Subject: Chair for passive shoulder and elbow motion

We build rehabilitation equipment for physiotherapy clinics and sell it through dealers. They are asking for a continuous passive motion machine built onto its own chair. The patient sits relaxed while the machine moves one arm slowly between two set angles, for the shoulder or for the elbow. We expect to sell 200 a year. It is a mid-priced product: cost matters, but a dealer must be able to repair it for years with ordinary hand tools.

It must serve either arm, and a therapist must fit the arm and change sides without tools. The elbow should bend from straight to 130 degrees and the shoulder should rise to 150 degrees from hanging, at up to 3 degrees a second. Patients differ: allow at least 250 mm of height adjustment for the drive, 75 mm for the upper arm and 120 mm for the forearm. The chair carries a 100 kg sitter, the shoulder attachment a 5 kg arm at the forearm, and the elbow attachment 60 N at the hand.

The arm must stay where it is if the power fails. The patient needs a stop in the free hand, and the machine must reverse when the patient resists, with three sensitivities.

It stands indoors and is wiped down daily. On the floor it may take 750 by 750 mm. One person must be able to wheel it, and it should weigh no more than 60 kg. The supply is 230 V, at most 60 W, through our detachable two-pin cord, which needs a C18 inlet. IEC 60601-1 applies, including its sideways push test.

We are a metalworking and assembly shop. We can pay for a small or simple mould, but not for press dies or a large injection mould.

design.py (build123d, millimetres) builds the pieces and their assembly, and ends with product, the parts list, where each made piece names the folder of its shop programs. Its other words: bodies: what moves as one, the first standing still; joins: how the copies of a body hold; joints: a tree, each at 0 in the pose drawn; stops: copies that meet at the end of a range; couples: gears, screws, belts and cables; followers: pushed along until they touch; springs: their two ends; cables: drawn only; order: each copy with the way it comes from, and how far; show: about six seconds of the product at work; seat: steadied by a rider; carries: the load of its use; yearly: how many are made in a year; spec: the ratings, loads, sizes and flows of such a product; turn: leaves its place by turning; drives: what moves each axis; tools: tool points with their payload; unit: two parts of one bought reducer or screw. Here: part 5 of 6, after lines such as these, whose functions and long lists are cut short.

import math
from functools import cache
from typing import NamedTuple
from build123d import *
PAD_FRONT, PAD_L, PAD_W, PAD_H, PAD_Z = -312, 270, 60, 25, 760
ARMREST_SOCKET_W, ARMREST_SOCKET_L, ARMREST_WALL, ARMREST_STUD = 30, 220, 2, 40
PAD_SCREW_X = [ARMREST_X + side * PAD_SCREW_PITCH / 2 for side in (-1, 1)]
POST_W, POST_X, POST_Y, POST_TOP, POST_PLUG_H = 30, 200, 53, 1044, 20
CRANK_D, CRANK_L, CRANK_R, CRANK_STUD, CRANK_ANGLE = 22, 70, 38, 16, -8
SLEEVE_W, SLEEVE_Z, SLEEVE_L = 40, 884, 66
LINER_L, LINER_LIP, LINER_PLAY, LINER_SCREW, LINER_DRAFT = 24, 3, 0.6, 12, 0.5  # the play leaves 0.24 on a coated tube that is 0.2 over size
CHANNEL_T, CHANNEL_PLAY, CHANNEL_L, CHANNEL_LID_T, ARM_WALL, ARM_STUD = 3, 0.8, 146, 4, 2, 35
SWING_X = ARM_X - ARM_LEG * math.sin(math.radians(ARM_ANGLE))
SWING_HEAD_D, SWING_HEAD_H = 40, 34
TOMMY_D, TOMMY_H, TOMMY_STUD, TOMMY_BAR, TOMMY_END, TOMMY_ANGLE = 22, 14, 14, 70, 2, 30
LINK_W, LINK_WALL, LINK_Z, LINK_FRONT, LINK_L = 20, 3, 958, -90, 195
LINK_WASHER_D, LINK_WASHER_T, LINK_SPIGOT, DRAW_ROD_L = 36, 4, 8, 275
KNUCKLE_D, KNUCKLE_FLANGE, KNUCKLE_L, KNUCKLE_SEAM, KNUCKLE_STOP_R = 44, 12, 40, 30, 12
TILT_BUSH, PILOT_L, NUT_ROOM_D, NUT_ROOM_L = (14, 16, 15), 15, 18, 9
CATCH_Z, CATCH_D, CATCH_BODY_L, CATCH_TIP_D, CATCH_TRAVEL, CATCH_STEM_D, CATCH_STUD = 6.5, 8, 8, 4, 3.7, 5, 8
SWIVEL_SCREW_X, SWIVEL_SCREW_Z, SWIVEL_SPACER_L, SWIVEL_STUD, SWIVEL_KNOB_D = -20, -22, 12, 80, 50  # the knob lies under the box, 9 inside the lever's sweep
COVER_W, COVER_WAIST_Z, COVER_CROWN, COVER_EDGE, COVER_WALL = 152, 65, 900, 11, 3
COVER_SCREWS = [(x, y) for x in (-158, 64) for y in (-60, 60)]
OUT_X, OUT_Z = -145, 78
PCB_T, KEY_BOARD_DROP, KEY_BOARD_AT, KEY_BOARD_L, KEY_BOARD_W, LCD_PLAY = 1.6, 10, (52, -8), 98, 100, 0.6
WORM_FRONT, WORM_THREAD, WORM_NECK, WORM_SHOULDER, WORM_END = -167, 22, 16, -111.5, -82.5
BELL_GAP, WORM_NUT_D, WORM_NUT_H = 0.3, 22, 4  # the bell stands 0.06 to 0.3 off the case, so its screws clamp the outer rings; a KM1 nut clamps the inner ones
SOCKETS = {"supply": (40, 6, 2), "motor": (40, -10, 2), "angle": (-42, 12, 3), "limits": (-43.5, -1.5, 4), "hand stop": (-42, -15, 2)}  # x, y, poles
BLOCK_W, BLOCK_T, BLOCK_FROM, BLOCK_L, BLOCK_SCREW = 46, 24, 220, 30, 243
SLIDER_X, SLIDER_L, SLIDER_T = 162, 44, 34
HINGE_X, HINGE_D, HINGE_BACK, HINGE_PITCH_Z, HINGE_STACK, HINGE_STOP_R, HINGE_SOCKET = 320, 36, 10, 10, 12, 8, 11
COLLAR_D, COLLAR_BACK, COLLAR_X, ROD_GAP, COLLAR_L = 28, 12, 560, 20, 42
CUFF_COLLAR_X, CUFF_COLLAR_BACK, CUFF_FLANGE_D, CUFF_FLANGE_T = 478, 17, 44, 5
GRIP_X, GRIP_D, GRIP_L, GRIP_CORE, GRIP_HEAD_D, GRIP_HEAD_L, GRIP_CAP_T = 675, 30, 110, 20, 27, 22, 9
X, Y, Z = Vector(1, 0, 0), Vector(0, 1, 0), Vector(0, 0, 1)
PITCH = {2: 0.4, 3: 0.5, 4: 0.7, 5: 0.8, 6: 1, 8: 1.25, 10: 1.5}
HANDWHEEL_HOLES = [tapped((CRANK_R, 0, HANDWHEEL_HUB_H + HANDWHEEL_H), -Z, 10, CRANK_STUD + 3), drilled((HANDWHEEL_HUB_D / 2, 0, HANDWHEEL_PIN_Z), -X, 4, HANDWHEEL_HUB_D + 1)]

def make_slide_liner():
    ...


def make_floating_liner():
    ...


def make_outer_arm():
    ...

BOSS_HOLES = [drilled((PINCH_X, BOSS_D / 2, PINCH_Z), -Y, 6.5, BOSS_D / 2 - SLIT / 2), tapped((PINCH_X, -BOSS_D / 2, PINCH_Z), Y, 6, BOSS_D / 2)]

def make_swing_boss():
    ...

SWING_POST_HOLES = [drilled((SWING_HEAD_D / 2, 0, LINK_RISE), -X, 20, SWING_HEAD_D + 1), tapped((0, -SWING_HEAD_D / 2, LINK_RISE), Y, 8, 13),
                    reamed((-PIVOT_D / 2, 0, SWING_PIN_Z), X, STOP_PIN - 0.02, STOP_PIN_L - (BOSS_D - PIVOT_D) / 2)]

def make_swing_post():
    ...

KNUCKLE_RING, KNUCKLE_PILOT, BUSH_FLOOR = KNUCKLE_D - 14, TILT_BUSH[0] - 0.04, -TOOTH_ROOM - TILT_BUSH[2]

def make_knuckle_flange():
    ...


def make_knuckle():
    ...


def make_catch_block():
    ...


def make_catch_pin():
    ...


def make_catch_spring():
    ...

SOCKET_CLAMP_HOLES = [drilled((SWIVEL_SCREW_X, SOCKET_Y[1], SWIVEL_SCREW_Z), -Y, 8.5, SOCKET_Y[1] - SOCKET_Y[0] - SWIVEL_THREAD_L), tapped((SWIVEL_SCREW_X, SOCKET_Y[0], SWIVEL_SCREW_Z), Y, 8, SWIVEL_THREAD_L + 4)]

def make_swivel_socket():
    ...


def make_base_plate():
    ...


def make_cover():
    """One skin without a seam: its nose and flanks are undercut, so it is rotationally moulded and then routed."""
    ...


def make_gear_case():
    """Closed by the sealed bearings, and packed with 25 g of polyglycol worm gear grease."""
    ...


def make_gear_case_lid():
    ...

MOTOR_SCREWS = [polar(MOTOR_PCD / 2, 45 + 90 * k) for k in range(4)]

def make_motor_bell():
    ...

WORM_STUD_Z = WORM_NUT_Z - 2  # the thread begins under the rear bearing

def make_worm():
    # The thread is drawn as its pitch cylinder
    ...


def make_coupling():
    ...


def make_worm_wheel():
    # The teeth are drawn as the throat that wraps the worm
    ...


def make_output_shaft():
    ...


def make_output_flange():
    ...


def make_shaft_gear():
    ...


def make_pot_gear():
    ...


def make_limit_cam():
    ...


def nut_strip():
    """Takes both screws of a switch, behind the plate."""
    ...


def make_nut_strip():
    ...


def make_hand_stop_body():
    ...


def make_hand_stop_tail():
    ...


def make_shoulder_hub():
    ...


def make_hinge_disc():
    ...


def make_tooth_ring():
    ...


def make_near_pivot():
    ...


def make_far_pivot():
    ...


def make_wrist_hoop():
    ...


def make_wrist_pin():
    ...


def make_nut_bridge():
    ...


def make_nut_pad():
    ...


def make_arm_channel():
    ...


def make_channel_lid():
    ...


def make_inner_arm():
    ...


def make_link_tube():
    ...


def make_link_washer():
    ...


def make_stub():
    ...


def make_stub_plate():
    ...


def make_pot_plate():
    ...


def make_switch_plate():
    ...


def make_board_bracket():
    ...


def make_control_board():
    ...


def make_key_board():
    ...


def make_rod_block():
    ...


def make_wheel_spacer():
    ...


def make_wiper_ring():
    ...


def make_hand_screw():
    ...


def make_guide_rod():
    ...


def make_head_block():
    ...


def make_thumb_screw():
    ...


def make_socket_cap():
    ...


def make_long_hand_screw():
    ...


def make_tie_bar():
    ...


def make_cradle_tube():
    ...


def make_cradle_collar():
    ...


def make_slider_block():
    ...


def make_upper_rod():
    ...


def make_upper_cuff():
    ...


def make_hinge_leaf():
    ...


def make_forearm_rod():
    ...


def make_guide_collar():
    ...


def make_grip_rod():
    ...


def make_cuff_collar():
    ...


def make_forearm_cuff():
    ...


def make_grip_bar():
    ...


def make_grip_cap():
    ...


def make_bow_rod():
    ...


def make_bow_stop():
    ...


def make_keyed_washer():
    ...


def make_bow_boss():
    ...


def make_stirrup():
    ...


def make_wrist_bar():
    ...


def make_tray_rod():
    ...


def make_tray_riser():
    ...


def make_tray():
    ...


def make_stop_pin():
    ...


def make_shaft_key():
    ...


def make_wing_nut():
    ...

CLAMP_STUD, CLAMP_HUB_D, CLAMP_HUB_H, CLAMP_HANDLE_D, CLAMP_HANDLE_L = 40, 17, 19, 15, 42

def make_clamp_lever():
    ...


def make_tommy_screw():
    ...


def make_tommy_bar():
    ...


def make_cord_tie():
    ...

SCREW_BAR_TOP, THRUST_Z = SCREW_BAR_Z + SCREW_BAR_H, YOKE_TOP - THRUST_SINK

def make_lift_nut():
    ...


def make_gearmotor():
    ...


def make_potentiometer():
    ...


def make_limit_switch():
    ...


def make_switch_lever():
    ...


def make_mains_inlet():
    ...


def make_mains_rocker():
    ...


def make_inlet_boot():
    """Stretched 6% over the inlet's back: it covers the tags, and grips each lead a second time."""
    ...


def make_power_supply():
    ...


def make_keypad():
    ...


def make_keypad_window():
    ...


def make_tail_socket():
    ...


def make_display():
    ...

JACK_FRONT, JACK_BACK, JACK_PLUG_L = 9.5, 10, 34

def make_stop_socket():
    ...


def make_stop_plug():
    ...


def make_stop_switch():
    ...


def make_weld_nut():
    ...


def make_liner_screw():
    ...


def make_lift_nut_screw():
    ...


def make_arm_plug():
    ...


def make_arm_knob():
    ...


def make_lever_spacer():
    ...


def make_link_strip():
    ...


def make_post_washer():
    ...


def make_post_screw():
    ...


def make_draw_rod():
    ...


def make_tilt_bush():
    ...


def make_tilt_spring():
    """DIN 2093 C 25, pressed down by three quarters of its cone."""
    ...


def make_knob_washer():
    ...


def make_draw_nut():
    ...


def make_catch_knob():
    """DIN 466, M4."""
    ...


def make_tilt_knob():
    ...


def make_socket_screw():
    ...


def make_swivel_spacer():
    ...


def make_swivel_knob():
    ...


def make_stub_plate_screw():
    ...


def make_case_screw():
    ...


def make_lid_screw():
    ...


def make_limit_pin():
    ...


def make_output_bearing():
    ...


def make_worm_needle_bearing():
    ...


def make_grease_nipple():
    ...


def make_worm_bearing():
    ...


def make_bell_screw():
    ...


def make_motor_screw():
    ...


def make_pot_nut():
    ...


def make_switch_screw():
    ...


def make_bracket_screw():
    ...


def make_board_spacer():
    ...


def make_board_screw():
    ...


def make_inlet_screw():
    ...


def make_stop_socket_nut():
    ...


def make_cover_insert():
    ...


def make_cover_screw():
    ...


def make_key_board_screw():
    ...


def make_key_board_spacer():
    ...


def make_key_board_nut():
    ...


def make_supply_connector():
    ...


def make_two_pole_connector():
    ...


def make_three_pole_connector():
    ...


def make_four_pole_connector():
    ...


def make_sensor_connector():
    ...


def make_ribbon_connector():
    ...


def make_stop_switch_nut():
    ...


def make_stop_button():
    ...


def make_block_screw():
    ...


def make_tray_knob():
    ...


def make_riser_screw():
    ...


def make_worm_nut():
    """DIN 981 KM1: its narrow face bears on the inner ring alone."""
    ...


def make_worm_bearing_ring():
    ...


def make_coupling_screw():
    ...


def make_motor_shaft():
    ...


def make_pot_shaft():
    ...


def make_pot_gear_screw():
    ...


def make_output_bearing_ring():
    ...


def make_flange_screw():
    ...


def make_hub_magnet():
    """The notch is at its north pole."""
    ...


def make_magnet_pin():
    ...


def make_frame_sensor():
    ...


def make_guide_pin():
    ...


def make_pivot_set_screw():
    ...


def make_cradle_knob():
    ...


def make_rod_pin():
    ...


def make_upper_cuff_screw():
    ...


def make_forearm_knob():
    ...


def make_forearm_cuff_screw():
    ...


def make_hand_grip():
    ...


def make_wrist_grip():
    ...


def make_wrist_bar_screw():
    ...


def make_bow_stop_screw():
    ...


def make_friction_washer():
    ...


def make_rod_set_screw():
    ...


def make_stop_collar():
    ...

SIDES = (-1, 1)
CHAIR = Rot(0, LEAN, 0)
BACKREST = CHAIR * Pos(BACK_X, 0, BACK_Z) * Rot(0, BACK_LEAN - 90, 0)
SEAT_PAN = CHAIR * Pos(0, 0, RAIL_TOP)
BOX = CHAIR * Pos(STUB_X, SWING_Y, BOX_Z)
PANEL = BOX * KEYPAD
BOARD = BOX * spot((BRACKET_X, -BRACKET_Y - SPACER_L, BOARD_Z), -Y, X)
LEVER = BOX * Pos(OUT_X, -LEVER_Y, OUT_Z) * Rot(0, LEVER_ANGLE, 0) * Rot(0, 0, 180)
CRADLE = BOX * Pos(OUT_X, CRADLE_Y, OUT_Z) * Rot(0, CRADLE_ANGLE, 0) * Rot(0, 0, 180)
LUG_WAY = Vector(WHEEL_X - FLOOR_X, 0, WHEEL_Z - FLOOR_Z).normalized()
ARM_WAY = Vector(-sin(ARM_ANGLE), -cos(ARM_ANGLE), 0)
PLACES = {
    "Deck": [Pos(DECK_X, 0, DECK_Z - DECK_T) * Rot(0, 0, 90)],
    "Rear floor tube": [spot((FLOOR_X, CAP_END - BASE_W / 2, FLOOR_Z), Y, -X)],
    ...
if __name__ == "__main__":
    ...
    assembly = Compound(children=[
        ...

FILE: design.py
        PLACES["Nut bridge"][0] * make_nut_bridge(),  # Nut bridge-1
        PLACES["Arm channel"][0] * make_arm_channel(),  # Arm channel-1
        PLACES["Channel lid"][0] * make_channel_lid(),  # Channel lid-1
        PLACES["Weld nut"][0] * make_weld_nut(),  # Weld nut-1
        *[place * make_slide_liner() for place in PLACES["Slide liner"]],  # Slide liner
        *[place * make_floating_liner() for place in PLACES["Floating liner"]],  # Floating liner
        *[place * make_liner_screw() for place in PLACES["Liner screw"]],  # Liner screw
        PLACES["Nut pad"][0] * make_nut_pad(),  # Nut pad-1
        PLACES["Lift nut"][0] * make_lift_nut(),  # Lift nut-1
        *[place * make_lift_nut_screw() for place in PLACES["Lift nut screw"]],  # Lift nut screw
        PLACES["Inner arm"][0] * make_inner_arm(),  # Inner arm-1
        PLACES["Outer arm"][0] * make_outer_arm(),  # Outer arm-1
        PLACES["Swing boss"][0] * make_swing_boss(),  # Swing boss-1
        PLACES["Arm plug"][0] * make_arm_plug(),  # Arm plug-1
        PLACES["Arm knob"][0] * make_arm_knob(),  # Arm knob-1
        PLACES["Lever spacer"][0] * make_lever_spacer(),  # Lever spacer-1
        PLACES["Clamp lever"][0] * make_clamp_lever(),  # Clamp lever-1
        PLACES["Swing post"][0] * make_swing_post(),  # Swing post-1
        PLACES["Swing stop pin"][0] * make_stop_pin(),  # Swing stop pin-1
        *[place * make_link_strip() for place in PLACES["Link strip"]],  # Link strip
        PLACES["Post washer"][0] * make_post_washer(),  # Post washer-1
        PLACES["Post screw"][0] * make_post_screw(),  # Post screw-1
        PLACES["Tommy screw"][0] * make_tommy_screw(),  # Tommy screw-1
        PLACES["Tommy bar"][0] * make_tommy_bar(),  # Tommy bar-1
        PLACES["Link tube"][0] * make_link_tube(),  # Link tube-1
        PLACES["Knuckle flange"][0] * make_knuckle_flange(),  # Knuckle flange-1
        PLACES["Link washer"][0] * make_link_washer(),  # Link washer-1
        *[place * make_tilt_spring() for place in PLACES["Tilt spring"]],  # Tilt spring
        PLACES["Knob washer"][0] * make_knob_washer(),  # Knob washer-1
        PLACES["Knuckle"][0] * make_knuckle(),  # Knuckle-1
        PLACES["Tilt bush"][0] * make_tilt_bush(),  # Tilt bush-1
        PLACES["Catch block"][0] * make_catch_block(),  # Catch block-1
        PLACES["Catch spring"][0] * make_catch_spring(),  # Catch spring-1
        PLACES["Catch pin"][0] * make_catch_pin(),  # Catch pin-1
        PLACES["Catch knob"][0] * make_catch_knob(),  # Catch knob-1
        PLACES["Stub"][0] * make_stub(),  # Stub-1
        *[place * make_stop_pin() for place in PLACES["Tilt stop pin"]],  # Tilt stop pin
        PLACES["Swivel stop pin"][0] * make_stop_pin(),  # Swivel stop pin-1
        PLACES["Draw rod"][0] * make_draw_rod(),  # Draw rod-1
        PLACES["Draw nut"][0] * make_draw_nut(),  # Draw nut-1
        PLACES["Tilt knob"][0] * make_tilt_knob(),  # Tilt knob-1
        PLACES["Swivel socket"][0] * make_swivel_socket(),  # Swivel socket-1
        *[place * make_socket_screw() for place in PLACES["Socket screw"]],  # Socket screw
        PLACES["Swivel spacer"][0] * make_swivel_spacer(),  # Swivel spacer-1
        PLACES["Swivel knob"][0] * make_swivel_knob(),  # Swivel knob-1
        PLACES["Stub plate"][0] * make_stub_plate(),  # Stub plate-1
        *[place * make_stub_plate_screw() for place in PLACES["Stub plate screw"]],  # Stub plate screw
        PLACES["Base plate"][0] * make_base_plate(),  # Base plate-1
        PLACES["Gear case"][0] * make_gear_case(),  # Gear case-1
        *[place * make_case_screw() for place in PLACES["Case screw"]],  # Case screw
        PLACES["Grease nipple"][0] * make_grease_nipple(),  # Grease nipple-1
        *[place * make_gear_case_lid() for place in PLACES["Gear case lid"]],  # Gear case lid
        *[place * make_lid_screw() for place in PLACES["Lid screw"]],  # Lid screw
        *[place * make_limit_pin() for place in PLACES["Limit pin"]],  # Limit pin
        *[place * make_output_bearing() for place in PLACES["Output bearing"]],  # Output bearing
        PLACES["Worm needle bearing"][0] * make_worm_needle_bearing(),  # Worm needle bearing-1
        *[place * make_worm_bearing() for place in PLACES["Worm bearing"]],  # Worm bearing
        PLACES["Motor bell"][0] * make_motor_bell(),  # Motor bell-1
        *[place * make_bell_screw() for place in PLACES["Bell screw"]],  # Bell screw
        PLACES["Gearmotor"][0] * make_gearmotor(),  # Gearmotor-1
        *[place * make_motor_screw() for place in PLACES["Motor screw"]],  # Motor screw
        PLACES["Pot plate"][0] * make_pot_plate(),  # Pot plate-1
        PLACES["Potentiometer"][0] * make_potentiometer(),  # Potentiometer-1
        PLACES["Pot nut"][0] * make_pot_nut(),  # Pot nut-1
        PLACES["Switch plate"][0] * make_switch_plate(),  # Switch plate-1
        *[place * make_limit_switch() for place in PLACES["Limit switch"]],  # Limit switch
        *[place * make_switch_lever() for place in PLACES["Switch lever"]],  # Switch lever
        *[place * make_nut_strip() for place in PLACES["Nut strip"]],  # Nut strip
        *[place * make_switch_screw() for place in PLACES["Switch screw"]],  # Switch screw
        *[place * make_board_bracket() for place in PLACES["Board bracket"]],  # Board bracket
        *[place * make_bracket_screw() for place in PLACES["Bracket screw"]],  # Bracket screw
        *[place * make_board_spacer() for place in PLACES["Board spacer"]],  # Board spacer
        *[place * make_board_screw() for place in PLACES["Board screw"]],  # Board screw
        PLACES["Control board"][0] * make_control_board(),  # Control board-1
        PLACES["Power supply"][0] * make_power_supply(),  # Power supply-1
        PLACES["Mains inlet"][0] * make_mains_inlet(),  # Mains inlet-1
        PLACES["Mains rocker"][0] * make_mains_rocker(),  # Mains rocker-1
        *[place * make_inlet_screw() for place in PLACES["Inlet screw"]],  # Inlet screw
        PLACES["Inlet boot"][0] * make_inlet_boot(),  # Inlet boot-1
        PLACES["Stop socket"][0] * make_stop_socket(),  # Stop socket-1
        PLACES["Stop socket nut"][0] * make_stop_socket_nut(),  # Stop socket nut-1
        PLACES["Stop plug"][0] * make_stop_plug(),  # Stop plug-1
        PLACES["Cover"][0] * make_cover(),  # Cover-1
        *[place * make_cover_insert() for place in PLACES["Cover insert"]],  # Cover insert
        *[place * make_cover_screw() for place in PLACES["Cover screw"]],  # Cover screw
        *[place * make_frame_sensor() for place in PLACES["Frame sensor"]],  # Frame sensor
        PLACES["Keypad"][0] * make_keypad(),  # Keypad-1
        PLACES["Keypad window"][0] * make_keypad_window(),  # Keypad window-1
        PLACES["Key board"][0] * make_key_board(),  # Key board-1
        PLACES["Tail socket"][0] * make_tail_socket(),  # Tail socket-1
        PLACES["Display"][0] * make_display(),  # Display-1
        *[place * make_key_board_screw() for place in PLACES["Key board screw"]],  # Key board screw
        *[place * make_key_board_spacer() for place in PLACES["Key board spacer"]],  # Key board spacer
        *[place * make_key_board_nut() for place in PLACES["Key board nut"]],  # Key board nut
        PLACES["Supply connector"][0] * make_supply_connector(),  # Supply connector-1
        *[place * make_two_pole_connector() for place in PLACES["Two-pole connector"]],  # Two-pole connector
        PLACES["Three-pole connector"][0] * make_three_pole_connector(),  # Three-pole connector-1
        PLACES["Four-pole connector"][0] * make_four_pole_connector(),  # Four-pole connector-1
        *[place * make_sensor_connector() for place in PLACES["Sensor connector"]],  # Sensor connector
        *[place * make_ribbon_connector() for place in PLACES["Ribbon connector"]],  # Ribbon connector
        PLACES["Hand stop body"][0] * make_hand_stop_body(),  # Hand stop body-1
        PLACES["Hand stop tail"][0] * make_hand_stop_tail(),  # Hand stop tail-1
        PLACES["Cord tie"][0] * make_cord_tie(),  # Cord tie-1
        PLACES["Stop switch"][0] * make_stop_switch(),  # Stop switch-1
        PLACES["Stop switch nut"][0] * make_stop_switch_nut(),  # Stop switch nut-1
        PLACES["Stop button"][0] * make_stop_button(),  # Stop button-1
        *[place * make_rod_block() for place in PLACES["Rod block"]],  # Rod block
        *[place * make_block_screw() for place in PLACES["Block screw"]],  # Block screw
        PLACES["Tray knob"][0] * make_tray_knob(),  # Tray knob-1
        PLACES["Worm"][0] * make_worm(),  # Worm-1
        *[place * make_worm_bearing_ring() for place in PLACES["Worm bearing ring"]],  # Worm bearing ring
        PLACES["Worm nut"][0] * make_worm_nut(),  # Worm nut-1
        PLACES["Coupling"][0] * make_coupling(),  # Coupling-1
        PLACES["Coupling screw"][0] * make_coupling_screw(),  # Coupling screw-1
        PLACES["Motor shaft"][0] * make_motor_shaft(),  # Motor shaft-1
        PLACES["Pot shaft"][0] * make_pot_shaft(),  # Pot shaft-1
        PLACES["Pot gear"][0] * make_pot_gear(),  # Pot gear-1
        PLACES["Pot gear screw"][0] * make_pot_gear_screw(),  # Pot gear screw-1
        PLACES["Output shaft"][0] * make_output_shaft(),  # Output shaft-1
        PLACES["Shaft key"][0] * make_shaft_key(),  # Shaft key-1
        PLACES["Worm wheel"][0] * make_worm_wheel(),  # Worm wheel-1
        PLACES["Wheel spacer"][0] * make_wheel_spacer(),  # Wheel spacer-1
        *[place * make_output_bearing_ring() for place in PLACES["Output bearing ring"]],  # Output bearing ring
        PLACES["Shaft gear"][0] * make_shaft_gear(),  # Shaft gear-1
        PLACES["Limit cam"][0] * make_limit_cam(),  # Limit cam-1
        *[place * make_output_flange() for place in PLACES["Output flange"]],  # Output flange
        *[place * make_flange_screw() for place in PLACES["Flange screw"]],  # Flange screw
        *[place * make_wiper_ring() for place in PLACES["Wiper ring"]],  # Wiper ring
        PLACES["Shoulder hub"][0] * make_shoulder_hub(),  # Shoulder hub-1
        PLACES["Hand screw"][0] * make_hand_screw(),  # Hand screw-1
        *[place * make_guide_rod() for place in PLACES["Guide rod"]],  # Guide rod
        PLACES["Head block"][0] * make_head_block(),  # Head block-1
        *[place * make_guide_pin() for place in PLACES["Guide pin"]],  # Guide pin
        *[place * make_thumb_screw() for place in PLACES["Thumb screw"]],  # Thumb screw
        PLACES["Near pivot"][0] * make_near_pivot(),  # Near pivot-1
        PLACES["Far pivot"][0] * make_far_pivot(),  # Far pivot-1
        PLACES["Socket cap"][0] * make_socket_cap(),  # Socket cap-1
        *[place * make_hub_magnet() for place in PLACES["Hub magnet"]],  # Hub magnet
        *[place * make_magnet_pin() for place in PLACES["Magnet pin"]],  # Magnet pin
        *[place * make_long_hand_screw() for place in PLACES["Long hand screw"]],  # Long hand screw
        PLACES["Tie bar"][0] * make_tie_bar(),  # Tie bar-1
        *[place * make_cradle_tube() for place in PLACES["Cradle tube"]],  # Cradle tube
        *[place * make_pivot_set_screw() for place in PLACES["Pivot set screw"]],  # Pivot set screw
        *[place * make_cradle_collar() for place in PLACES["Cradle collar"]],  # Cradle collar
        PLACES["Wrist hoop"][0] * make_wrist_hoop(),  # Wrist hoop-1
        *[place * make_cradle_knob() for place in PLACES["Cradle knob"]],  # Cradle knob
        PLACES["Slider block"][0] * make_slider_block(),  # Slider block-1
        PLACES["Upper rod"][0] * make_upper_rod(),  # Upper rod-1
        *[place * make_rod_pin() for place in PLACES["Rod pin"]],  # Rod pin
        PLACES["Hinge disc"][0] * make_hinge_disc(),  # Hinge disc-1
        PLACES["Upper cuff"][0] * make_upper_cuff(),  # Upper cuff-1
        *[place * make_upper_cuff_screw() for place in PLACES["Upper cuff screw"]],  # Upper cuff screw
        PLACES["Tooth ring"][0] * make_tooth_ring(),  # Tooth ring-1
        PLACES["Hinge leaf"][0] * make_hinge_leaf(),  # Hinge leaf-1
        *[place * make_stop_pin() for place in PLACES["Hinge stop pin"]],  # Hinge stop pin
        PLACES["Forearm rod"][0] * make_forearm_rod(),  # Forearm rod-1
        PLACES["Guide collar"][0] * make_guide_collar(),  # Guide collar-1
        PLACES["Grip rod"][0] * make_grip_rod(),  # Grip rod-1
        PLACES["Cuff collar"][0] * make_cuff_collar(),  # Cuff collar-1
        PLACES["Forearm knob"][0] * make_forearm_knob(),  # Forearm knob-1
        PLACES["Forearm cuff"][0] * make_forearm_cuff(),  # Forearm cuff-1
        *[place * make_forearm_cuff_screw() for place in PLACES["Forearm cuff screw"]],  # Forearm cuff screw
        PLACES["Grip bar"][0] * make_grip_bar(),  # Grip bar-1
        PLACES["Hand grip"][0] * make_hand_grip(),  # Hand grip-1
        PLACES["Grip cap"][0] * make_grip_cap(),  # Grip cap-1
        *[place * make_bow_rod() for place in PLACES["Bow rod"]],  # Bow rod
        *[place * make_bow_stop() for place in PLACES["Bow stop"]],  # Bow stop
        *[place * make_bow_stop_screw() for place in PLACES["Bow stop screw"]],  # Bow stop screw
        PLACES["Bow boss"][0] * make_bow_boss(),  # Bow boss-1
        PLACES["Stirrup"][0] * make_stirrup(),  # Stirrup-1
        PLACES["Wrist bar"][0] * make_wrist_bar(),  # Wrist bar-1
        PLACES["Wrist grip"][0] * make_wrist_grip(),  # Wrist grip-1
        *[place * make_wrist_bar_screw() for place in PLACES["Wrist bar screw"]],  # Wrist bar screw
        PLACES["Wrist pin"][0] * make_wrist_pin(),  # Wrist pin-1
        *[place * make_friction_washer() for place in PLACES["Friction washer"]],  # Friction washer
        PLACES["Keyed washer"][0] * make_keyed_washer(),  # Keyed washer-1
        PLACES["Wing nut"][0] * make_wing_nut(),  # Wing nut-1
        *[place * make_tray_rod() for place in PLACES["Tray rod"]],  # Tray rod
        *[place * make_rod_set_screw() for place in PLACES["Rod set screw"]],  # Rod set screw
        PLACES["Stop collar"][0] * make_stop_collar(),  # Stop collar-1
        PLACES["Tray riser"][0] * make_tray_riser(),  # Tray riser-1
        *[place * make_riser_screw() for place in PLACES["Riser screw"]],  # Riser screw
        PLACES["Tray"][0] * make_tray(),  # Tray-1
    ])


# ================================================================ The product
STEEL, SHEET, STAINLESS, ALUMINIUM, ACETAL, NYLON = "mild steel S235", "steel DC01", "stainless steel 304", "aluminium 6061-T6", "acetal (POM)", "PA12"
HARD_STAINLESS = "stainless steel 420"  # bar as sold, quenched and tempered
LEATHERCLOTH = "leather"
BLACK, POLISHED, BRIGHT, ZINC, HIDE = "black paint", "polished stainless steel", "anodised aluminium", "zinc steel", "#262626 leather"
GEARMOTOR = "planetary gear motor 42 mm, 24 V, 20 rpm, 4 N m, 1.2 A, 150:1"
WORM_SET = "worm reducer set 38:1, centres 40, module 1.6: hardened and ground worm with machined ends, throated bronze wheel"
MEMBRANE = "sealed membrane keypad 136 x 120, self-adhesive, with 11 embossed keys, a clear window and a 9-way tail, 30 V 100 mA"


def made(name, material, finish, **more):
    return {"folder": name.lower().replace(" ", "_"), "material": material, "finish": finish, **more}


def bought(name, material, finish, grams, **more):
    return {"bought": name, "material": material, "finish": finish, "grams": grams, **more}


def xyz(vector):
    return [round(v, 5) for v in Vector(vector)]


def thread(d, start, along, length, male=False, pitch=None):
    return {"male": male, "d": d, "pitch": pitch or PITCH[d], "from": xyz(start), "to": xyz(Vector(start) + along * length)}


def threads(bores):
    return [thread(b.d, b.at, b.along, b.depth) for b in bores if b.kind == "tapped"]


def stud(d, length):
    return [thread(d, (0, 0, 0), -Z, length, True)]


def every(*names):
    return [f"{name}-{k + 1}" for name in names for k in range(len(PLACES[name]))]


def at(frame, point=(0, 0, 0)):
    return xyz((frame * Pos(Vector(point))).position)


def way(frame, direction=Z):
    return xyz((frame * Pos(Vector(direction))).position - frame.position)


def joined(kind, first, second):
    """Joins the copies of two lists in turn; a list of one meets them all."""
    first, second = ([name] if name[-1].isdigit() else every(name) if isinstance(name, str) else name for name in (first, second))
    return [[first[k % len(first)], second[k % len(second)], kind] for k in range(max(len(first), len(second)))]


def put(copies, direction=None, travel=30, **more):
    return {"put": [copies] if isinstance(copies, str) else copies, **({"from": xyz(direction), "travel": travel} if direction else {}), **more}


def axially(name, travel, sense=1, only=None):
    """One step for each copy, which comes along its own axis."""
    return [put(copy, way(place, sense * Z), travel) for k, (copy, place) in enumerate(zip(every(name), PLACES[name])) if only is None or k + 1 in only]


def built(name, steps, direction=None, travel=30, **more):
    """A group that is built on the bench, and the step that fits it."""
    return [{"group": name, "steps": steps}, put("@" + name, direction, travel, **more)]


UP, REAR = Vector(way(CHAIR)), Vector(way(CHAIR, X))
ALONG, ACROSS = Vector(way(LEVER, X)), Vector(way(LEVER))
CRADLE_WAY, PANEL_UP = Vector(way(CRADLE, X)), Vector(way(PANEL))


def upholstery(name, frame, nuts):
    face = Vector(way(frame))
    return [put(f"{name} board-1"), *axially("Wood insert", 15, only=nuts), put(f"{name} foam-1", face), put(f"{name} cover-1", face, 70), put(f"{name} panel-1", -face)]


CHAIR_STEPS = [
    put("Deck-1"), put("Rear floor tube-1", X, 70), put("Front floor tube-1", -X, 70), put("Column-1", Z), put("Column flange-1", UP), put(every("Wheel lug"), LUG_WAY, 40),
    *axially("Floor cap", 50), *[put([f"Wheel-{k}", f"Axle sleeve-{k}"], LUG_WAY, 90) for k in (1, 2)], *axially("Axle bolt", 60), *axially("Axle nut", 20),
    *built("seat frame", [put("Seat plate-1"), put(every("Lower rail"), UP), put(every("Seat rail"), UP), put(every("Cross tube"), UP, 40), put("Rear cross tube-1", UP, 40), put(every("Upright"), UP),
                          put(every("Upright plug"), UP), put("Screw bar-1", REAR, 40), put("Armrest socket-1", -UP), *axially("Armrest nut", 15), *axially("Rail sleeve", 35),
                          *axially("Seat rail plug", 20), *axially("Lower rail plug", 20)], UP),
    *axially("Column bolt", 30), *axially("Column washer", 20), *axially("Column nut", 20), *axially("Foot bush", 15),
    *built("carriage", [put("Arm channel-1"), put("Channel lid-1", REAR), *axially("Weld nut", 15), put(every("Sleeve"), -REAR), put("Nut bridge-1", UP), *axially("Slide liner", 30), *axially("Floating liner", 30),
                        *axially("Liner screw", 10), put("Nut pad-1", -UP), put(["Lift screw-1", "Lift nut-1"], -UP, 250), *axially("Lift nut screw", 25)], UP, 400),
    *built("yoke", [put("Head yoke-1"), *axially("Head bush", 40), *axially("Yoke end screw", 10)], UP, 110), put(["Thrust race-1", "Thrust washer-1"], UP, 75), put("Lift circlip-1", UP, 65),
    *built("backrest", [*upholstery("Back", BACKREST, range(5, 11)), put("Back plate-1", way(BACKREST, -Z)), *axially("Back screw", 15)], path=[xyz(UP * 65), xyz(REAR * -120)]),
    *axially("Yoke screw", 45), *axially("Foot bolt", 50), *axially("Foot washer", 20), *axially("Foot nut", 20),
    *built("seat", upholstery("Seat", SEAT_PAN, range(1, 5)), -REAR, 460), *axially("Seat screw", 45),
    *built("armrest", [put("Armrest tube-1"), put("Armrest plate-1", UP), put("Armrest pad-1", UP), *axially("Armrest screw", 20)], Y, 280), *axially("Armrest knob", 45),
    put("Handwheel-1", UP, 45), *axially("Handwheel pin", 30), *axially("Crank pin", 25),
    *built("headrest", [put("Headrest core-1"), put("Headrest roll-1", Y, 160), put("Headrest rod-1", -Y, 80), put("Headrest rod-2", Y, 80)], UP, 120), *axially("Headrest set screw", 15)]

ARM_STEPS = [
    *built("arm", [put("Inner arm-1"), put("Outer arm-1", way(CHAIR, ARM_WAY)), put("Swing boss-1", way(CHAIR, ARM_WAY)), *axially("Arm plug", 20)], -Y, 160), *axially("Arm knob", 40),
    *built("post", [put("Swing post-1"), *axially("Swing stop pin", 20, -1), put(every("Link strip"), REAR, 45)], UP, 55), *axially("Post washer", 10), *axially("Post screw", 15),
    *axially("Lever spacer", 15), *axially("Clamp lever", 42),
    *built("link", [put("Knuckle-1"), put("Stub-1", UP, 15), put("Catch block-1", Y, 15), *axially("Catch spring", 25), *axially("Catch pin", 35), *axially("Catch knob", 12),
                    *axially("Tilt bush", 30), *axially("Tilt stop pin", 25), *axially("Swivel stop pin", 15),
                    *built("link tube", [put("Link tube-1"), put("Knuckle flange-1", -REAR, 15)], REAR, 35, aside={copy: xyz(Y * CATCH_TRAVEL) for copy in every("Catch pin", "Catch knob")})], -REAR, 100),
    *axially("Link washer", 15), put(["Tommy screw-1", "Tommy bar-1"], -Y, 15),
    *[put(copy, REAR, 15) for copy in every("Tilt spring", "Knob washer")], *built("draw rod", [put("Draw rod-1"), *axially("Tilt knob", 15)], REAR, DRAW_ROD_L), *axially("Draw nut", 12)]
DRIVE_STEPS = [
    put("Gear case-1"), *axially("Worm needle bearing", 72), *axially("Grease nipple", 10),
    *built("shaft", [put("Output shaft-1"), *axially("Shaft key", 10), put("Worm wheel-1", Y, 85), put("Wheel spacer-1", Y, 60),
                     *[put([f"Output bearing-{k}", f"Output bearing ring-{k}"], side * Y, 55) for k, side in zip((1, 2), SIDES)]], Y, 100),
    *axially("Gear case lid", 55), *axially("Limit pin", 15),
    *built("worm", [put("Worm-1"), *[put([f"Worm bearing-{k}", f"Worm bearing ring-{k}"], REAR, 35) for k in (1, 2)],
                    put("Worm nut-1", REAR, 15)], REAR, 72),
    *built("motor", [put(["Gearmotor-1", "Motor shaft-1"]), put("Coupling-1", -REAR, 20), *axially("Coupling screw", 10), put("Motor bell-1", -REAR, 40), *axially("Motor screw", 50)], REAR, 20), *axially("Bell screw", 55),
    *built("angle sensor", [put("Pot plate-1"), put(["Potentiometer-1", "Pot shaft-1"], -Y, 25), *axially("Pot nut", 25)], Y, 15),
    *built("limits", [put("Switch plate-1"), *[put([f"Limit switch-{k}", f"Switch lever-{k}"], -Y, 10) for k in (1, 2)], put(every("Nut strip"), Y, 10), *axially("Switch screw", 15)], -Y, 40),
    *axially("Lid screw", 20), *axially("Limit cam", 40), *axially("Shaft gear", 40), put("Pot gear-1", Y, 15), *axially("Pot gear screw", 10)]
# Tapped spacers lock the key board's screws in the cover as studs, so the board comes off with the keypad in place. The tail passes the board's edge and is plugged in from below.
COVER_STEPS = [
    put("Cover-1"), *[put(copy, path=[xyz(UP * 3), xyz(REAR * math.copysign(15, -x) + Y * math.copysign(15, -y)), xyz(UP * -20)]) for copy, (x, y) in zip(every("Cover insert"), COVER_SCREWS)],
    *[put(copy, path=[xyz(Y * -side * 20), xyz(REAR * 30 - UP * 120)]) for copy, side in zip(every("Frame sensor"), SIDES)], *axially("Key board screw", 20), *axially("Key board spacer", 15, -1),
    *built("key board", [put("Key board-1"), put("Display-1", PANEL_UP, 10), *axially("Tail socket", 10), *axially("Sensor connector", 10), *axially("Ribbon connector", 10, only=[2])],
           path=[xyz(PANEL_UP * -20), xyz(UP * -140)]),
    *axially("Key board nut", 8), put(["Keypad-1", "Keypad window-1"], PANEL_UP, 10)]
BOX_STEPS = [
    put("Base plate-1"), *built("swivel", [put("Swivel socket-1"), put("Stub plate-1", UP, 10), *axially("Socket screw", 20)], -UP), *axially("Stub plate screw", 15),
    put("Rod block-1", -UP), *axially("Block screw", 25), put(every("Board bracket"), UP), *axially("Bracket screw", 10, only=range(1, 5)),
    put(["Mains inlet-1", "Mains rocker-1"], -UP, 40), *axially("Inlet screw", 12), *axially("Inlet boot", 30, -1), put("Stop socket-1", UP, 15), *axially("Stop socket nut", 15),
    *built("drive", DRIVE_STEPS, UP, 100), *axially("Case screw", 20), *axially("Board spacer", 10), put("Power supply-1", Y, 15), *axially("Bracket screw", 10, only=range(5, 9)),
    *built("control board", [put("Control board-1"), put(every("Supply connector", "Two-pole connector", "Three-pole connector", "Four-pole connector"), -Y, 10), *axially("Ribbon connector", 10, only=[1])], -Y, 15), *axially("Board screw", 30),
    *built("cover", COVER_STEPS, path=[xyz(REAR * -17.5), xyz(UP * 145)]), *axially("Cover screw", 15),
    *[step for k, side in zip((1, 2), SIDES) for step in built(f"flange {k}", [put(f"Output flange-{k}"), put(f"Wiper ring-{k}", -side * Y, 40)], side * Y, 40)], *axially("Flange screw", 50)]
LEVER_STEPS = [
    put("Hinge disc-1"), put("Upper rod-1", -ALONG, 15), *axially("Hinge stop pin", 12), put("Head block-1", -ALONG, 120), put("Slider block-1", -ALONG, 50), *axially("Rod pin", 30, only=[1]), put(every("Guide rod"), -ALONG, 100),
    put("Shoulder hub-1", -ALONG, 35), *axially("Magnet pin", 10, -1, only=[1]), *axially("Hub magnet", 10, -1, only=[1]),
    *axially("Guide pin", 25), *axially("Thumb screw", 25, only=[1]), put("Upper cuff-1", -Y), *axially("Upper cuff screw", 12),
    *built("forearm", [put("Hinge leaf-1"), put("Forearm rod-1", ALONG, 15), put("Tooth ring-1", -ACROSS), put("Cuff collar-1", ALONG, 120), put("Guide collar-1", ALONG, 35), put("Grip rod-1", ALONG, 115),
                       put("Grip bar-1", ALONG, 35), *axially("Rod pin", 30, only=[2, 3, 4]), put("Hand grip-1", -Y, 115), *axially("Grip cap", 15), *axially("Forearm knob", 15),
                       put("Forearm cuff-1", -Y), *axially("Forearm cuff screw", 10)], ACROSS), *axially("Thumb screw", 30, only=[2])]
CRADLE_STEPS = [
    put("Wrist hoop-1"), put(every("Cradle collar"), way(CRADLE)), put(every("Cradle tube"), -CRADLE_WAY, 15),
    *built("bow", [put("Bow boss-1"), put("Bow rod-1", Y, 10), put("Bow rod-2", -Y, 10),
                   *built("stirrup", [put("Stirrup-1"), put("Wrist pin-1", CRADLE_WAY, 10), *built("wrist bar", [put("Wrist bar-1"), put("Wrist grip-1", Y, 115)], -CRADLE_WAY),
                                      *axially("Wrist bar screw", 15), put("Friction washer-1", CRADLE_WAY, 42)], -CRADLE_WAY, 42),
                   put("Friction washer-2", CRADLE_WAY, 18), *axially("Keyed washer", 18), *axially("Wing nut", 15)], CRADLE_WAY, 250),
    *axially("Bow stop", 10), *axially("Bow stop screw", 15), *axially("Cradle knob", 12), put(["Near pivot-1", "Far pivot-1"], -CRADLE_WAY), put("Tie bar-1", way(CRADLE, -Z)),
    *axially("Pivot set screw", 30), *axially("Magnet pin", 10, -1, only=[2, 3]), *axially("Hub magnet", 10, -1, only=[2, 3]), *axially("Socket cap", 20, -1), *axially("Long hand screw", 40, only=[2])]
TRAY_STEPS = [put("Rod block-2"), put(every("Tray rod"), -Y, 80), *axially("Rod set screw", 8), put("Stop collar-1", -Y, 170), *built("tray top", [put("Tray riser-1"), put("Tray-1", UP)], UP), *axially("Riser screw", 25)]
HAND_STOP_STEPS = [put("Hand stop body-1"), put(["Stop switch-1", "Stop button-1"], UP, 40), put("Stop switch nut-1", -UP, 65),
                   *built("tail", [put("Hand stop tail-1"), put("Cord tie-1", UP, 15)], -UP, 15)]

LIFT_RANGE = [SCREW_BAR_TOP + LINER_LIP - SLEEVE_Z, POST_TOP - LINER_LIP - SLEEVE_L - SLEEVE_Z]
REACH_RANGE = [SWING_X + SWING_HEAD_D / 2 - LINK_FRONT - LINK_L, SWING_X - SWING_HEAD_D / 2 - LINK_FRONT]
UPPER_RANGE = [BLOCK_FROM + BLOCK_L + HINGE_D / 2 - HINGE_X, BLOCK_FROM - SLIDER_X - SLIDER_L / 2]
LIMIT_NAMES = ("upper limit", "lower limit")
TOMMY_SLIDE, SLACK = TOMMY_BAR - TOMMY_D - 2 * TOMMY_END, 90  # a quarter turn frees either split clamp
FORE_RANGE = [COLLAR_X + (COLLAR_D + GRIP_HEAD_D) / 2 - GRIP_X, COLLAR_X - CUFF_COLLAR_X - COLLAR_D]


def joint(name, kind, on, moves, frame, axis, travel=None, **more):
    return {"name": name, "type": kind, "on": on, "moves": moves, "at": at(frame), "axis": way(frame, axis), **({"range": travel if isinstance(travel, dict) else list(travel)} if travel else {}), **more}


def unscrewed(name, on, frame, d, engaged, **more):
    """The joint of a hand screw, which comes right out of its thread."""
    return joint(name, "screw", on, name, frame, Z, (0, 360 * engaged / PITCH[d]), pitch=PITCH[d], comes_out=True, **more)


def stops(name, travel, low, high):
    return [{"joint": name, "at": end, "between": pair} for end, pair in zip(travel, (low, high))]


def cable(d, finish, *points):
    """A lead in the drive box through (frame, point, direction) or, in the box's own frame, (point, direction)."""
    points = [p if len(p) == 3 else (BOX, *p) for p in points]
    return {"d": d, "finish": finish, "through": [["box", at(frame, point), way(frame, Vector(direction).normalized())] for frame, point, direction in points]}


def into(socket, pole=0):
    """The end of a lead in one of the control board's connectors."""
    x, y, poles = SOCKETS[socket]
    return BOARD, (x + 2.5 * (pole - (poles - 1) / 2), y, PCB_T + 9.8), -Z


product = {
    "name": "Shoulder and elbow CPM machine",
    "yearly": 200,
    "pieces": {
        "Deck": made("Deck", STEEL, BLACK),
        "Rear floor tube": made("Rear floor tube", STEEL, BLACK),
        "Front floor tube": made("Front floor tube", STEEL, BLACK),
        "Column": made("Column", STEEL, BLACK),
        "Column flange": made("Column flange", STEEL, BLACK),
        "Wheel lug": made("Wheel lug", STEEL, BLACK),
        "Floor cap": bought("rubber end cap for tube 63.5", "rubber", "black rubber", 95),
        "Wheel": bought("transport wheel 110 x 32, plain bore 12, with axle sleeve", "polyurethane on PP", "black plastic", 230),
        "Axle sleeve": bought("transport wheel 110 x 32, plain bore 12, with axle sleeve", "mild steel", "zinc steel", 17),
        "Axle bolt": {"bought": "ISO7380 M8x55", "finish": "blackened steel"},
        "Axle nut": {"bought": "ISO7040 M8", "finish": "blackened steel"},
        "Seat plate": made("Seat plate", STEEL, BLACK),
        "Column bolt": {"bought": "ISO4017 M10x30", "finish": "blackened steel"},
        "Column washer": {"bought": "ISO7089 M10", "finish": "blackened steel"},
        "Column nut": {"bought": "ISO7040 M10", "finish": "blackened steel"},
        "Lower rail": made("Lower rail", STEEL, BLACK),
        "Seat rail": made("Seat rail", STEEL, BLACK),
        "Cross tube": made("Cross tube", STEEL, BLACK),
        "Rail sleeve": made("Rail sleeve", STEEL, BLACK),
        "Rear cross tube": made("Rear cross tube", STEEL, BLACK),
        "Upright": made("Upright", STEEL, BLACK),
        "Upright plug": made("Upright plug", STEEL, BLACK),
        "Screw bar": made("Screw bar", STEEL, BLACK),
        "Armrest tube": made("Armrest tube", STEEL, BLACK),
        "Armrest socket": made("Armrest socket", STEEL, BLACK),
        "Armrest nut": bought("hexagon weld nut DIN 929 M10", "mild steel", "black paint", 10, threads=[thread(10, (0, 0, 0), Z, 8)]),
        "Armrest plate": made("Armrest plate", STEEL, BLACK),
        "Seat rail plug": bought("flat tube plug 40 x 30", "polyethylene", "black plastic", 7),
        "Lower rail plug": bought("flat tube plug 40 x 25", "polyethylene", "black plastic", 6),
        "Armrest knob": bought("flat star knob 50, M10x40 stud", "pa6, glass-filled", "black plastic", 61, threads=stud(10, ARMREST_STUD)),
        "Armrest pad": bought("chair armrest pad 270 x 60 with two M6 inserts", "polyurethane on a steel core", "#262626 plastic", 240, threads=[thread(6, (x - PAD_FRONT, 0, 0), Z, 14) for x in PAD_SCREW_X]),
        "Armrest screw": {"bought": "ISO7380 M6x16", "finish": "blackened steel"},
        "Seat panel": made("Seat panel", LEATHERCLOTH, HIDE),
        "Seat board": made("Seat board", "plywood", "plywood"),
        "Seat foam": made("Seat foam", "foam", "grey foam"),
        "Seat cover": made("Seat cover", LEATHERCLOTH, HIDE),
        "Back panel": made("Back panel", LEATHERCLOTH, HIDE),
        "Back board": made("Back board", "plywood", "plywood"),
        "Back foam": made("Back foam", "foam", "grey foam"),
        "Back cover": made("Back cover", LEATHERCLOTH, HIDE),
        "Wood insert": bought("screw-in wood insert M6 x 12, flanged, outside 11", "zinc alloy", "zinc", 3, threads=[thread(6, (0, 0, 1.2), -Z, 12), thread(11, (0, 0, 0), -Z, 10.8, True, -3.5)]),
        "Seat screw": {"bought": "ISO7380 M6x40", "finish": "blackened steel"},
        "Back plate": made("Back plate", STEEL, BLACK),
        "Back screw": {"bought": "ISO7380 M6x12", "finish": "blackened steel"},
        "Foot bolt": {"bought": "ISO7380 M6x45", "finish": "blackened steel"},
        "Foot washer": {"bought": "ISO7089 M6", "finish": "blackened steel"},
        "Foot nut": {"bought": "ISO7040 M6", "finish": "blackened steel"},
        "Head yoke": made("Head yoke", ALUMINIUM, BLACK),
        "Yoke screw": {"bought": "ISO7380 M8x40", "finish": "blackened steel"},
        "Foot bush": bought("flanged sintered bush 10 x 16 x 10, flange 22 x 3", "sintered bronze SINT-A50, oil-soaked", "bronze", 11.6),
        "Head bush": bought("flanged sintered bush 12 x 18 x 8, flange 24 x 3", "sintered bronze SINT-A50, oil-soaked", "bronze", 11.4),
        "Thrust race": bought("axial ball bearing 51101 (12 x 26 x 9), caged", "bearing steel 100Cr6", "ground steel", 13.6),
        "Headrest set screw": {"bought": "ISO4026 M6x10", "finish": "blackened steel"},
        "Yoke end screw": {"bought": "ISO7380 M4x6", "finish": "blackened steel"},
        "Thrust washer": bought("axial ball bearing 51101 (12 x 26 x 9), caged", "bearing steel 100Cr6", "ground steel", 8.4),
        "Lift screw": bought("lead screw Tr16 x 4 x 448 with machined ends and bronze flange nut", "steel C45", "bright steel", 520),
        "Lift circlip": bought("shaft circlip DIN 471 12 x 1, groove 11.5 x 1.1", "spring steel", "blackened spring steel", 0.5, flexible=True),
        "Handwheel": made("Handwheel", ALUMINIUM, BRIGHT, threads=threads(HANDWHEEL_HOLES)),
        "Handwheel pin": bought("slotted spring pin ISO 8752 4 x 24, heavy duty, 11.24 kN", "spring steel", "oiled spring steel", 1.4),
        "Crank pin": made("Crank pin", STAINLESS, POLISHED, threads=stud(10, CRANK_STUD)),
        "Headrest rod": made("Headrest rod", STAINLESS, POLISHED),
        "Headrest core": made("Headrest core", STAINLESS, POLISHED),
        "Headrest roll": bought("skinned foam roller 92 x 148, bore 15", "foam", "#222222 plastic", 90),
        "Sleeve": made("Sleeve", STEEL, BLACK),
        "Nut bridge": made("Nut bridge", STEEL, BLACK),
        "Arm channel": made("Arm channel", STEEL, BLACK),
        "Channel lid": made("Channel lid", STEEL, BLACK),
        "Weld nut": bought("hexagon weld nut DIN 929 M10", "mild steel", "black paint", 10, threads=[thread(10, (0, 0, 0), Z, 8)]),
        "Slide liner": made("Slide liner", ACETAL, "black plastic"),
        "Floating liner": made("Floating liner", ACETAL, "black plastic"),
        "Liner screw": {"bought": "ISO7380 M4x4", "finish": "blackened steel"},
        "Nut pad": made("Nut pad", "rubber NBR", "black rubber"),
        "Lift nut": bought("lead screw Tr16 x 4 x 448 with machined ends and bronze flange nut", "bronze", "dark bronze", 120),
        "Lift nut screw": bought("shoulder screw 6 x 10, M5, ISO 7379, 12.9", "alloy steel 12.9", "blackened steel", 6.2, threads=stud(5, 9.5)),
        "Inner arm": made("Inner arm", STEEL, BLACK),
        "Outer arm": made("Outer arm", STEEL, BLACK),
        "Swing boss": made("Swing boss", STEEL, BLACK, threads=threads(BOSS_HOLES)),
        "Arm plug": bought("flat tube plug 40 x 20", "polyethylene", "black plastic", 5),
        "Arm knob": bought("flat star knob 50, M10x35 stud", "pa6, glass-filled", "black plastic", 58, threads=stud(10, ARM_STUD)),
        "Lever spacer": bought("steel spacer for M6, 6.4 x 12 x 12", "mild steel", "nickel", 7.6),
        "Clamp lever": bought("adjustable clamping lever M6 x 40, handle 42", "zinc", "nickel", 72, threads=stud(6, CLAMP_STUD)),
        "Swing post": made("Swing post", "steel C45", "blackened steel", threads=threads(SWING_POST_HOLES)),
        "Swing stop pin": bought("dowel pin ISO 8734 5 x 16, hardened", "hardened steel, 60 HRC", "ground steel", 2.5),
        "Link strip": bought("dry bearing strip 16 x 36 x 1, PTFE on a steel back", "steel, bronze and PTFE", "dark grey steel", 4),
        "Post washer": bought("large or penny washer M6, 35 x 1.5, zinc steel", "mild steel", "blackened steel", 11),
        "Post screw": bought("knurled thumb screw M6 x 12, head 16 x 9", "steel", "blackened steel", 17, threads=stud(6, 12)),
        "Tommy screw": bought("tommy screw M8 x 14 with sliding bar 6 x 70, stainless", "stainless steel 304", "polished stainless steel", 44, threads=stud(8, TOMMY_STUD)),
        "Tommy bar": bought("tommy screw M8 x 14 with sliding bar 6 x 70, stainless", "stainless steel 304", "polished stainless steel", 16),
        "Link tube": made("Link tube", STEEL, BLACK),
        "Knuckle flange": made("Knuckle flange", STAINLESS, POLISHED),
        "Link washer": made("Link washer", STAINLESS, POLISHED),
        "Tilt spring": bought("Belleville spring washer 25 x 12.2 x 0.7, 1.6 high when free, 600 N as fitted", "spring steel", "blackened spring steel", 2.05),
        "Knob washer": bought("thick washer DIN 7349, 13 x 30 x 6", "steel", "blackened steel", 27),
        "Knuckle": made("Knuckle", STAINLESS, POLISHED, threads=[thread(8, (0, 0, BUSH_FLOOR), -Z, KNUCKLE_L - NUT_ROOM_L + BUSH_FLOOR)]),
        "Tilt bush": bought("wrapped composite bush 14 x 16 x 15", "steel, bronze and PTFE", "dark grey steel", 5),
        "Catch block": made("Catch block", STAINLESS, POLISHED),
        "Catch spring": made("Catch spring", STAINLESS, "stainless steel"),
        "Catch pin": made("Catch pin", HARD_STAINLESS, "stainless steel", threads=stud(4, CATCH_STUD)),
        "Catch knob": bought("knurled nut DIN 466 M4, with collar, head 16 x 9.5", "steel", "blackened steel", 7, threads=[thread(4, (0, 0, 0), Z, 9.5)]),
        "Stub": made("Stub", STAINLESS, POLISHED),
        "Tilt stop pin": bought("dowel pin ISO 8734 5 x 16, hardened", "hardened steel, 60 HRC", "ground steel", 2.5),
        "Swivel stop pin": bought("dowel pin ISO 8734 5 x 16, hardened", "hardened steel, 60 HRC", "ground steel", 2.5),
        "Draw rod": {"bought": "ROD M8x275"},
        "Draw nut": {"bought": "ISO4035 M8"},
        "Tilt knob": bought("flat star knob 40, M8 threaded bush", "pa6, glass-filled", "black plastic", 19, threads=[thread(8, (0, 0, 0), Z, 14)]),
        "Swivel socket": made("Swivel socket", ALUMINIUM, BRIGHT, threads=threads(SOCKET_CLAMP_HOLES)),
        "Socket screw": {"bought": "ISO10642 M5x16"},
        "Swivel spacer": bought("steel spacer for M8, 8.4 x 16 x 12", "mild steel", "blackened steel", 14),
        "Swivel knob": bought("flat star knob 50 with a thrust bearing in its hub, M8x80 stud", "pa6, glass-filled", "black plastic", 70, threads=stud(8, SWIVEL_STUD)),
        "Stub plate": made("Stub plate", STAINLESS, POLISHED),
        "Stub plate screw": {"bought": "ISO7380 M5x10"},
        "Base plate": made("Base plate", "structural steel S355", "light grey paint"),
        "Gear case": made("Gear case", ALUMINIUM, "aluminium"),
        "Case screw": {"bought": "ISO7380 M6x16"},
        "Grease nipple": bought("grease nipple M6, straight, DIN 71412", "steel", "zinc steel", 3.1, threads=stud(6, 5.5)),
        "Gear case lid": made("Gear case lid", ALUMINIUM, "aluminium"),
        "Lid screw": {"bought": "ISO4762 M5x16"},
        "Limit pin": bought("dowel pin ISO 8734 8 x 20, hardened", "hardened steel, 60 HRC", "ground steel", 7.9),
        "Output bearing": {"bought": "BEARING 6004"},
        "Worm needle bearing": bought("needle roller bearing 8 x 12 x 10, type HK0810", "bearing steel 100Cr6", "ground steel", 3.3),
        "Worm bearing": bought("angular contact ball bearing 7001, 12 x 28 x 8, sealed, matched for light preload", "bearing steel 100Cr6", "ground steel", 15),
        "Motor bell": made("Motor bell", ALUMINIUM, "aluminium"),
        "Bell screw": {"bought": "ISO4762 M4x50"},
        "Gearmotor": bought(GEARMOTOR, "steel and zinc", "grey zinc steel", 620, threads=[thread(4, p, -Z, 8) for p in MOTOR_SCREWS]),
        "Motor screw": {"bought": "ISO4762 M4x16"},
        "Pot plate": made("Pot plate", STEEL, ZINC),
        "Potentiometer": bought("conductive plastic potentiometer 10k linear, 16 mm, M7 bush, D shaft 6 x 20", "zinc steel", "zinc steel", 6.5, threads=[thread(7, (0, 0, 1), Z, 6, True, 0.75)]),
        "Pot nut": bought("conductive plastic potentiometer 10k linear, 16 mm, M7 bush, D shaft 6 x 20", "nickel brass", "nickel", 0.8, threads=[thread(7, (0, 0, 0), Z, 2.5, False, 0.75)]),
        "Switch plate": made("Switch plate", STEEL, ZINC),
        "Limit switch": bought("roller lever microswitch SS-5GL2, 5 A, solder tags", "pbt", "black plastic", 1.6),
        "Switch lever": bought("roller lever microswitch SS-5GL2, 5 A, solder tags", "stainless steel 301", "stainless steel", 0.25),
        "Nut strip": made("Nut strip", STEEL, ZINC, threads=threads(nut_strip().holes)),
        "Switch screw": {"bought": "ISO7045 M2x12"},
        "Board bracket": made("Board bracket", STEEL, ZINC),
        "Bracket screw": {"bought": "ISO7380 M3x6"},
        "Board spacer": bought("round spacer M3 x 10, bore 3.2, outside 6, nylon", "pa6", "natural white nylon", 0.23),
        "Board screw": bought("nylon pan head screw M3 x 16", "pa66", "natural white nylon", 0.2, threads=stud(3, 16)),
        "Control board": made("Control board", "FR4", "green circuit board"),
        "Power supply": bought("encapsulated medical power supply 230 V to 24 V, 2.5 A, 60 W, Class II, potted with its leads, flange 102 x 51", "potted PBT case", "black plastic", 230),
        "Mains inlet": bought("IEC appliance inlet with two-pole switch and fuses, two-pin C18 for Class II, 250 V 6 A, screwed, for a locking cord", "pa6", "black plastic", 28),
        "Mains rocker": bought("IEC appliance inlet with two-pole switch and fuses, two-pin C18 for Class II, 250 V 6 A, screwed, for a locking cord", "pc", "red plastic", 1.5),
        "Inlet screw": {"bought": "ISO10642 M3x8"},
        "Inlet boot": bought("insulating boot for an IEC inlet module, soft PVC", "soft PVC rubber", "black rubber", 10),
        "Stop socket": bought("GX12 panel socket, 2 pins, 125 V, 5 A", "zinc alloy, nickel plated", "nickel", 6, threads=[thread(12, (0, 0, 0), Z, JACK_FRONT, True, 1)]),
        "Stop socket nut": bought("GX12 panel socket, 2 pins, 125 V, 5 A", "brass, nickel plated", "nickel", 1, threads=[thread(12, (0, 0, 0), Z, 2, False, 1)]),
        "Stop plug": bought("GX12 cable plug with clamp, 2 contacts, 125 V, 5 A", "zinc alloy, nickel plated", "nickel", 11, threads=[thread(12, (0, 0, 3.5), Z, 5, False, 1)]),
        "Cover": made("Cover", "PA6 V0", "white paint"),
        "Cover insert": bought("knurled press-in nut M4, flanged, for a 5.6 hole in plastics", "brass", "brass", 1.3, threads=[thread(4, (0, 0, 2.5), -Z, 5.2)]),
        "Cover screw": {"bought": "ISO7380 M4x12"},
        "Frame sensor": bought("Hall angle sensor for a ring magnet, off axis, potted, 14 x 10 x 4 with two locating pegs, 5 V 15 mA, analogue output, three-core lead", "epoxy", "black plastic", 1.2),
        "Keypad": bought(MEMBRANE, "polyester", "#c6f5dc plastic", 16),
        "Keypad window": bought(MEMBRANE, "polyester", "clear", 3),
        "Key board": made("Key board", "FR4", "green circuit board"),
        "Tail socket": bought("flat cable socket with latch, 9 ways, pitch 1, 0.5 A", "lcp", "white nylon", 0.4),
        "Display": bought("graphic LCD 128 x 64, chip on glass, backlit, SPI, 5 V 40 mA, 76 x 54", "glass and ABS", "#1c1c1e plastic", 32),
        "Key board screw": {"bought": "ISO10642 M3x16"},
        "Key board spacer": bought("hexagon spacer M3 x 7, tapped through, 5.5 across flats", "brass", "nickel", 1.1, threads=[thread(3, (0, 0, 0), Z, KEY_BOARD_DROP - COVER_WALL)]),
        "Key board nut": {"bought": "ISO4032 M3"},
        "Supply connector": bought("JST XA latching header with plug, 2 poles, 3 A", "pa66", "white nylon", 0.6),
        "Two-pole connector": bought("JST XH header with plug, 2 poles, 3 A", "pa66", "white nylon", 0.5),
        "Three-pole connector": bought("JST XH header with plug, 3 poles, 3 A", "pa66", "white nylon", 0.7),
        "Four-pole connector": bought("JST XH header with plug, 4 poles, 3 A", "pa66", "white nylon", 0.9),
        "Sensor connector": bought("JST PH header with plug, surface mount, 3 poles, 2 A", "pa66", "white nylon", 0.5),
        "Ribbon connector": bought("IDC box header with socket, 2 x 10 poles, 1 A", "pbt", "black plastic", 3),
        "Hand stop body": made("Hand stop body", NYLON, "white paint"),
        "Hand stop tail": made("Hand stop tail", NYLON, "white paint"),
        "Cord tie": bought("nylon cable tie 2.5 wide, drawn tight round the cord", "pa66", "natural white nylon", 0.1),
        "Stop switch": bought("panel push button 16 mm, momentary, raised, normally closed, 3 A", "stainless steel 304", "stainless steel", 13.7, threads=[thread(16, (0, 0, 0), -Z, 15, True, 1)]),
        "Stop switch nut": bought("panel push button 16 mm, momentary, raised, normally closed, 3 A", "nickel brass", "nickel", 2.4, threads=[thread(16, (0, 0, 0), Z, 3, False, 1)]),
        "Stop button": bought("panel push button 16 mm, momentary, raised, normally closed, 3 A", "aluminium", "red plastic", 2.3),
        "Rod block": made("Rod block", ALUMINIUM, BLACK),
        "Block screw": {"bought": "ISO4762 M4x20", "finish": "blackened steel"},
        "Tray knob": bought("knurled thumb screw M5 x 10, with collar, head 20 x 11.5", "steel", "blackened steel", 16, threads=stud(5, 10)),
        "Worm": bought(WORM_SET, "case-hardening steel 16MnCr5, ground", "ground steel", 120, threads=[thread(12, (0, 0, WORM_STUD_Z), Z, WORM_END - OUT_X - WORM_STUD_Z, True, 1)]),
        "Worm bearing ring": bought("angular contact ball bearing 7001, 12 x 28 x 8, sealed, matched for light preload", "bearing steel 100Cr6", "ground steel", 6),
        "Worm nut": bought("bearing lock nut DIN 981 KM1, M12 x 1", "steel", "bright steel", 7, threads=[thread(12, (0, 0, 0), Z, WORM_NUT_H, pitch=1)]),
        "Coupling": made("Coupling", "steel C45", "blackened steel"),
        "Coupling screw": {"bought": "ISO4026 M5x6"},
        "Motor shaft": bought(GEARMOTOR, "steel C45", "steel", 12),
        "Pot shaft": bought("conductive plastic potentiometer 10k linear, 16 mm, M7 bush, D shaft 6 x 20", "aluminium", "aluminium", 1.6),
        "Pot gear": made("Pot gear", ACETAL, "white plastic"),
        "Pot gear screw": {"bought": "ISO4026 M3x6"},
        "Output shaft": made("Output shaft", "alloy steel 42CrMo4", "bright steel"),
        "Shaft key": bought("parallel key DIN6885 A 6 x 6 x 20, steel C45", "steel C45", "bright steel", 5.3),
        "Worm wheel": bought(WORM_SET, "bronze CuSn12Ni", "bronze", 410),
        "Wheel spacer": made("Wheel spacer", "steel C45", "bright steel"),
        "Output bearing ring": {"bought": "BEARING 6004"},
        "Shaft gear": made("Shaft gear", ACETAL, "white plastic"),
        "Limit cam": made("Limit cam", STEEL, ZINC),
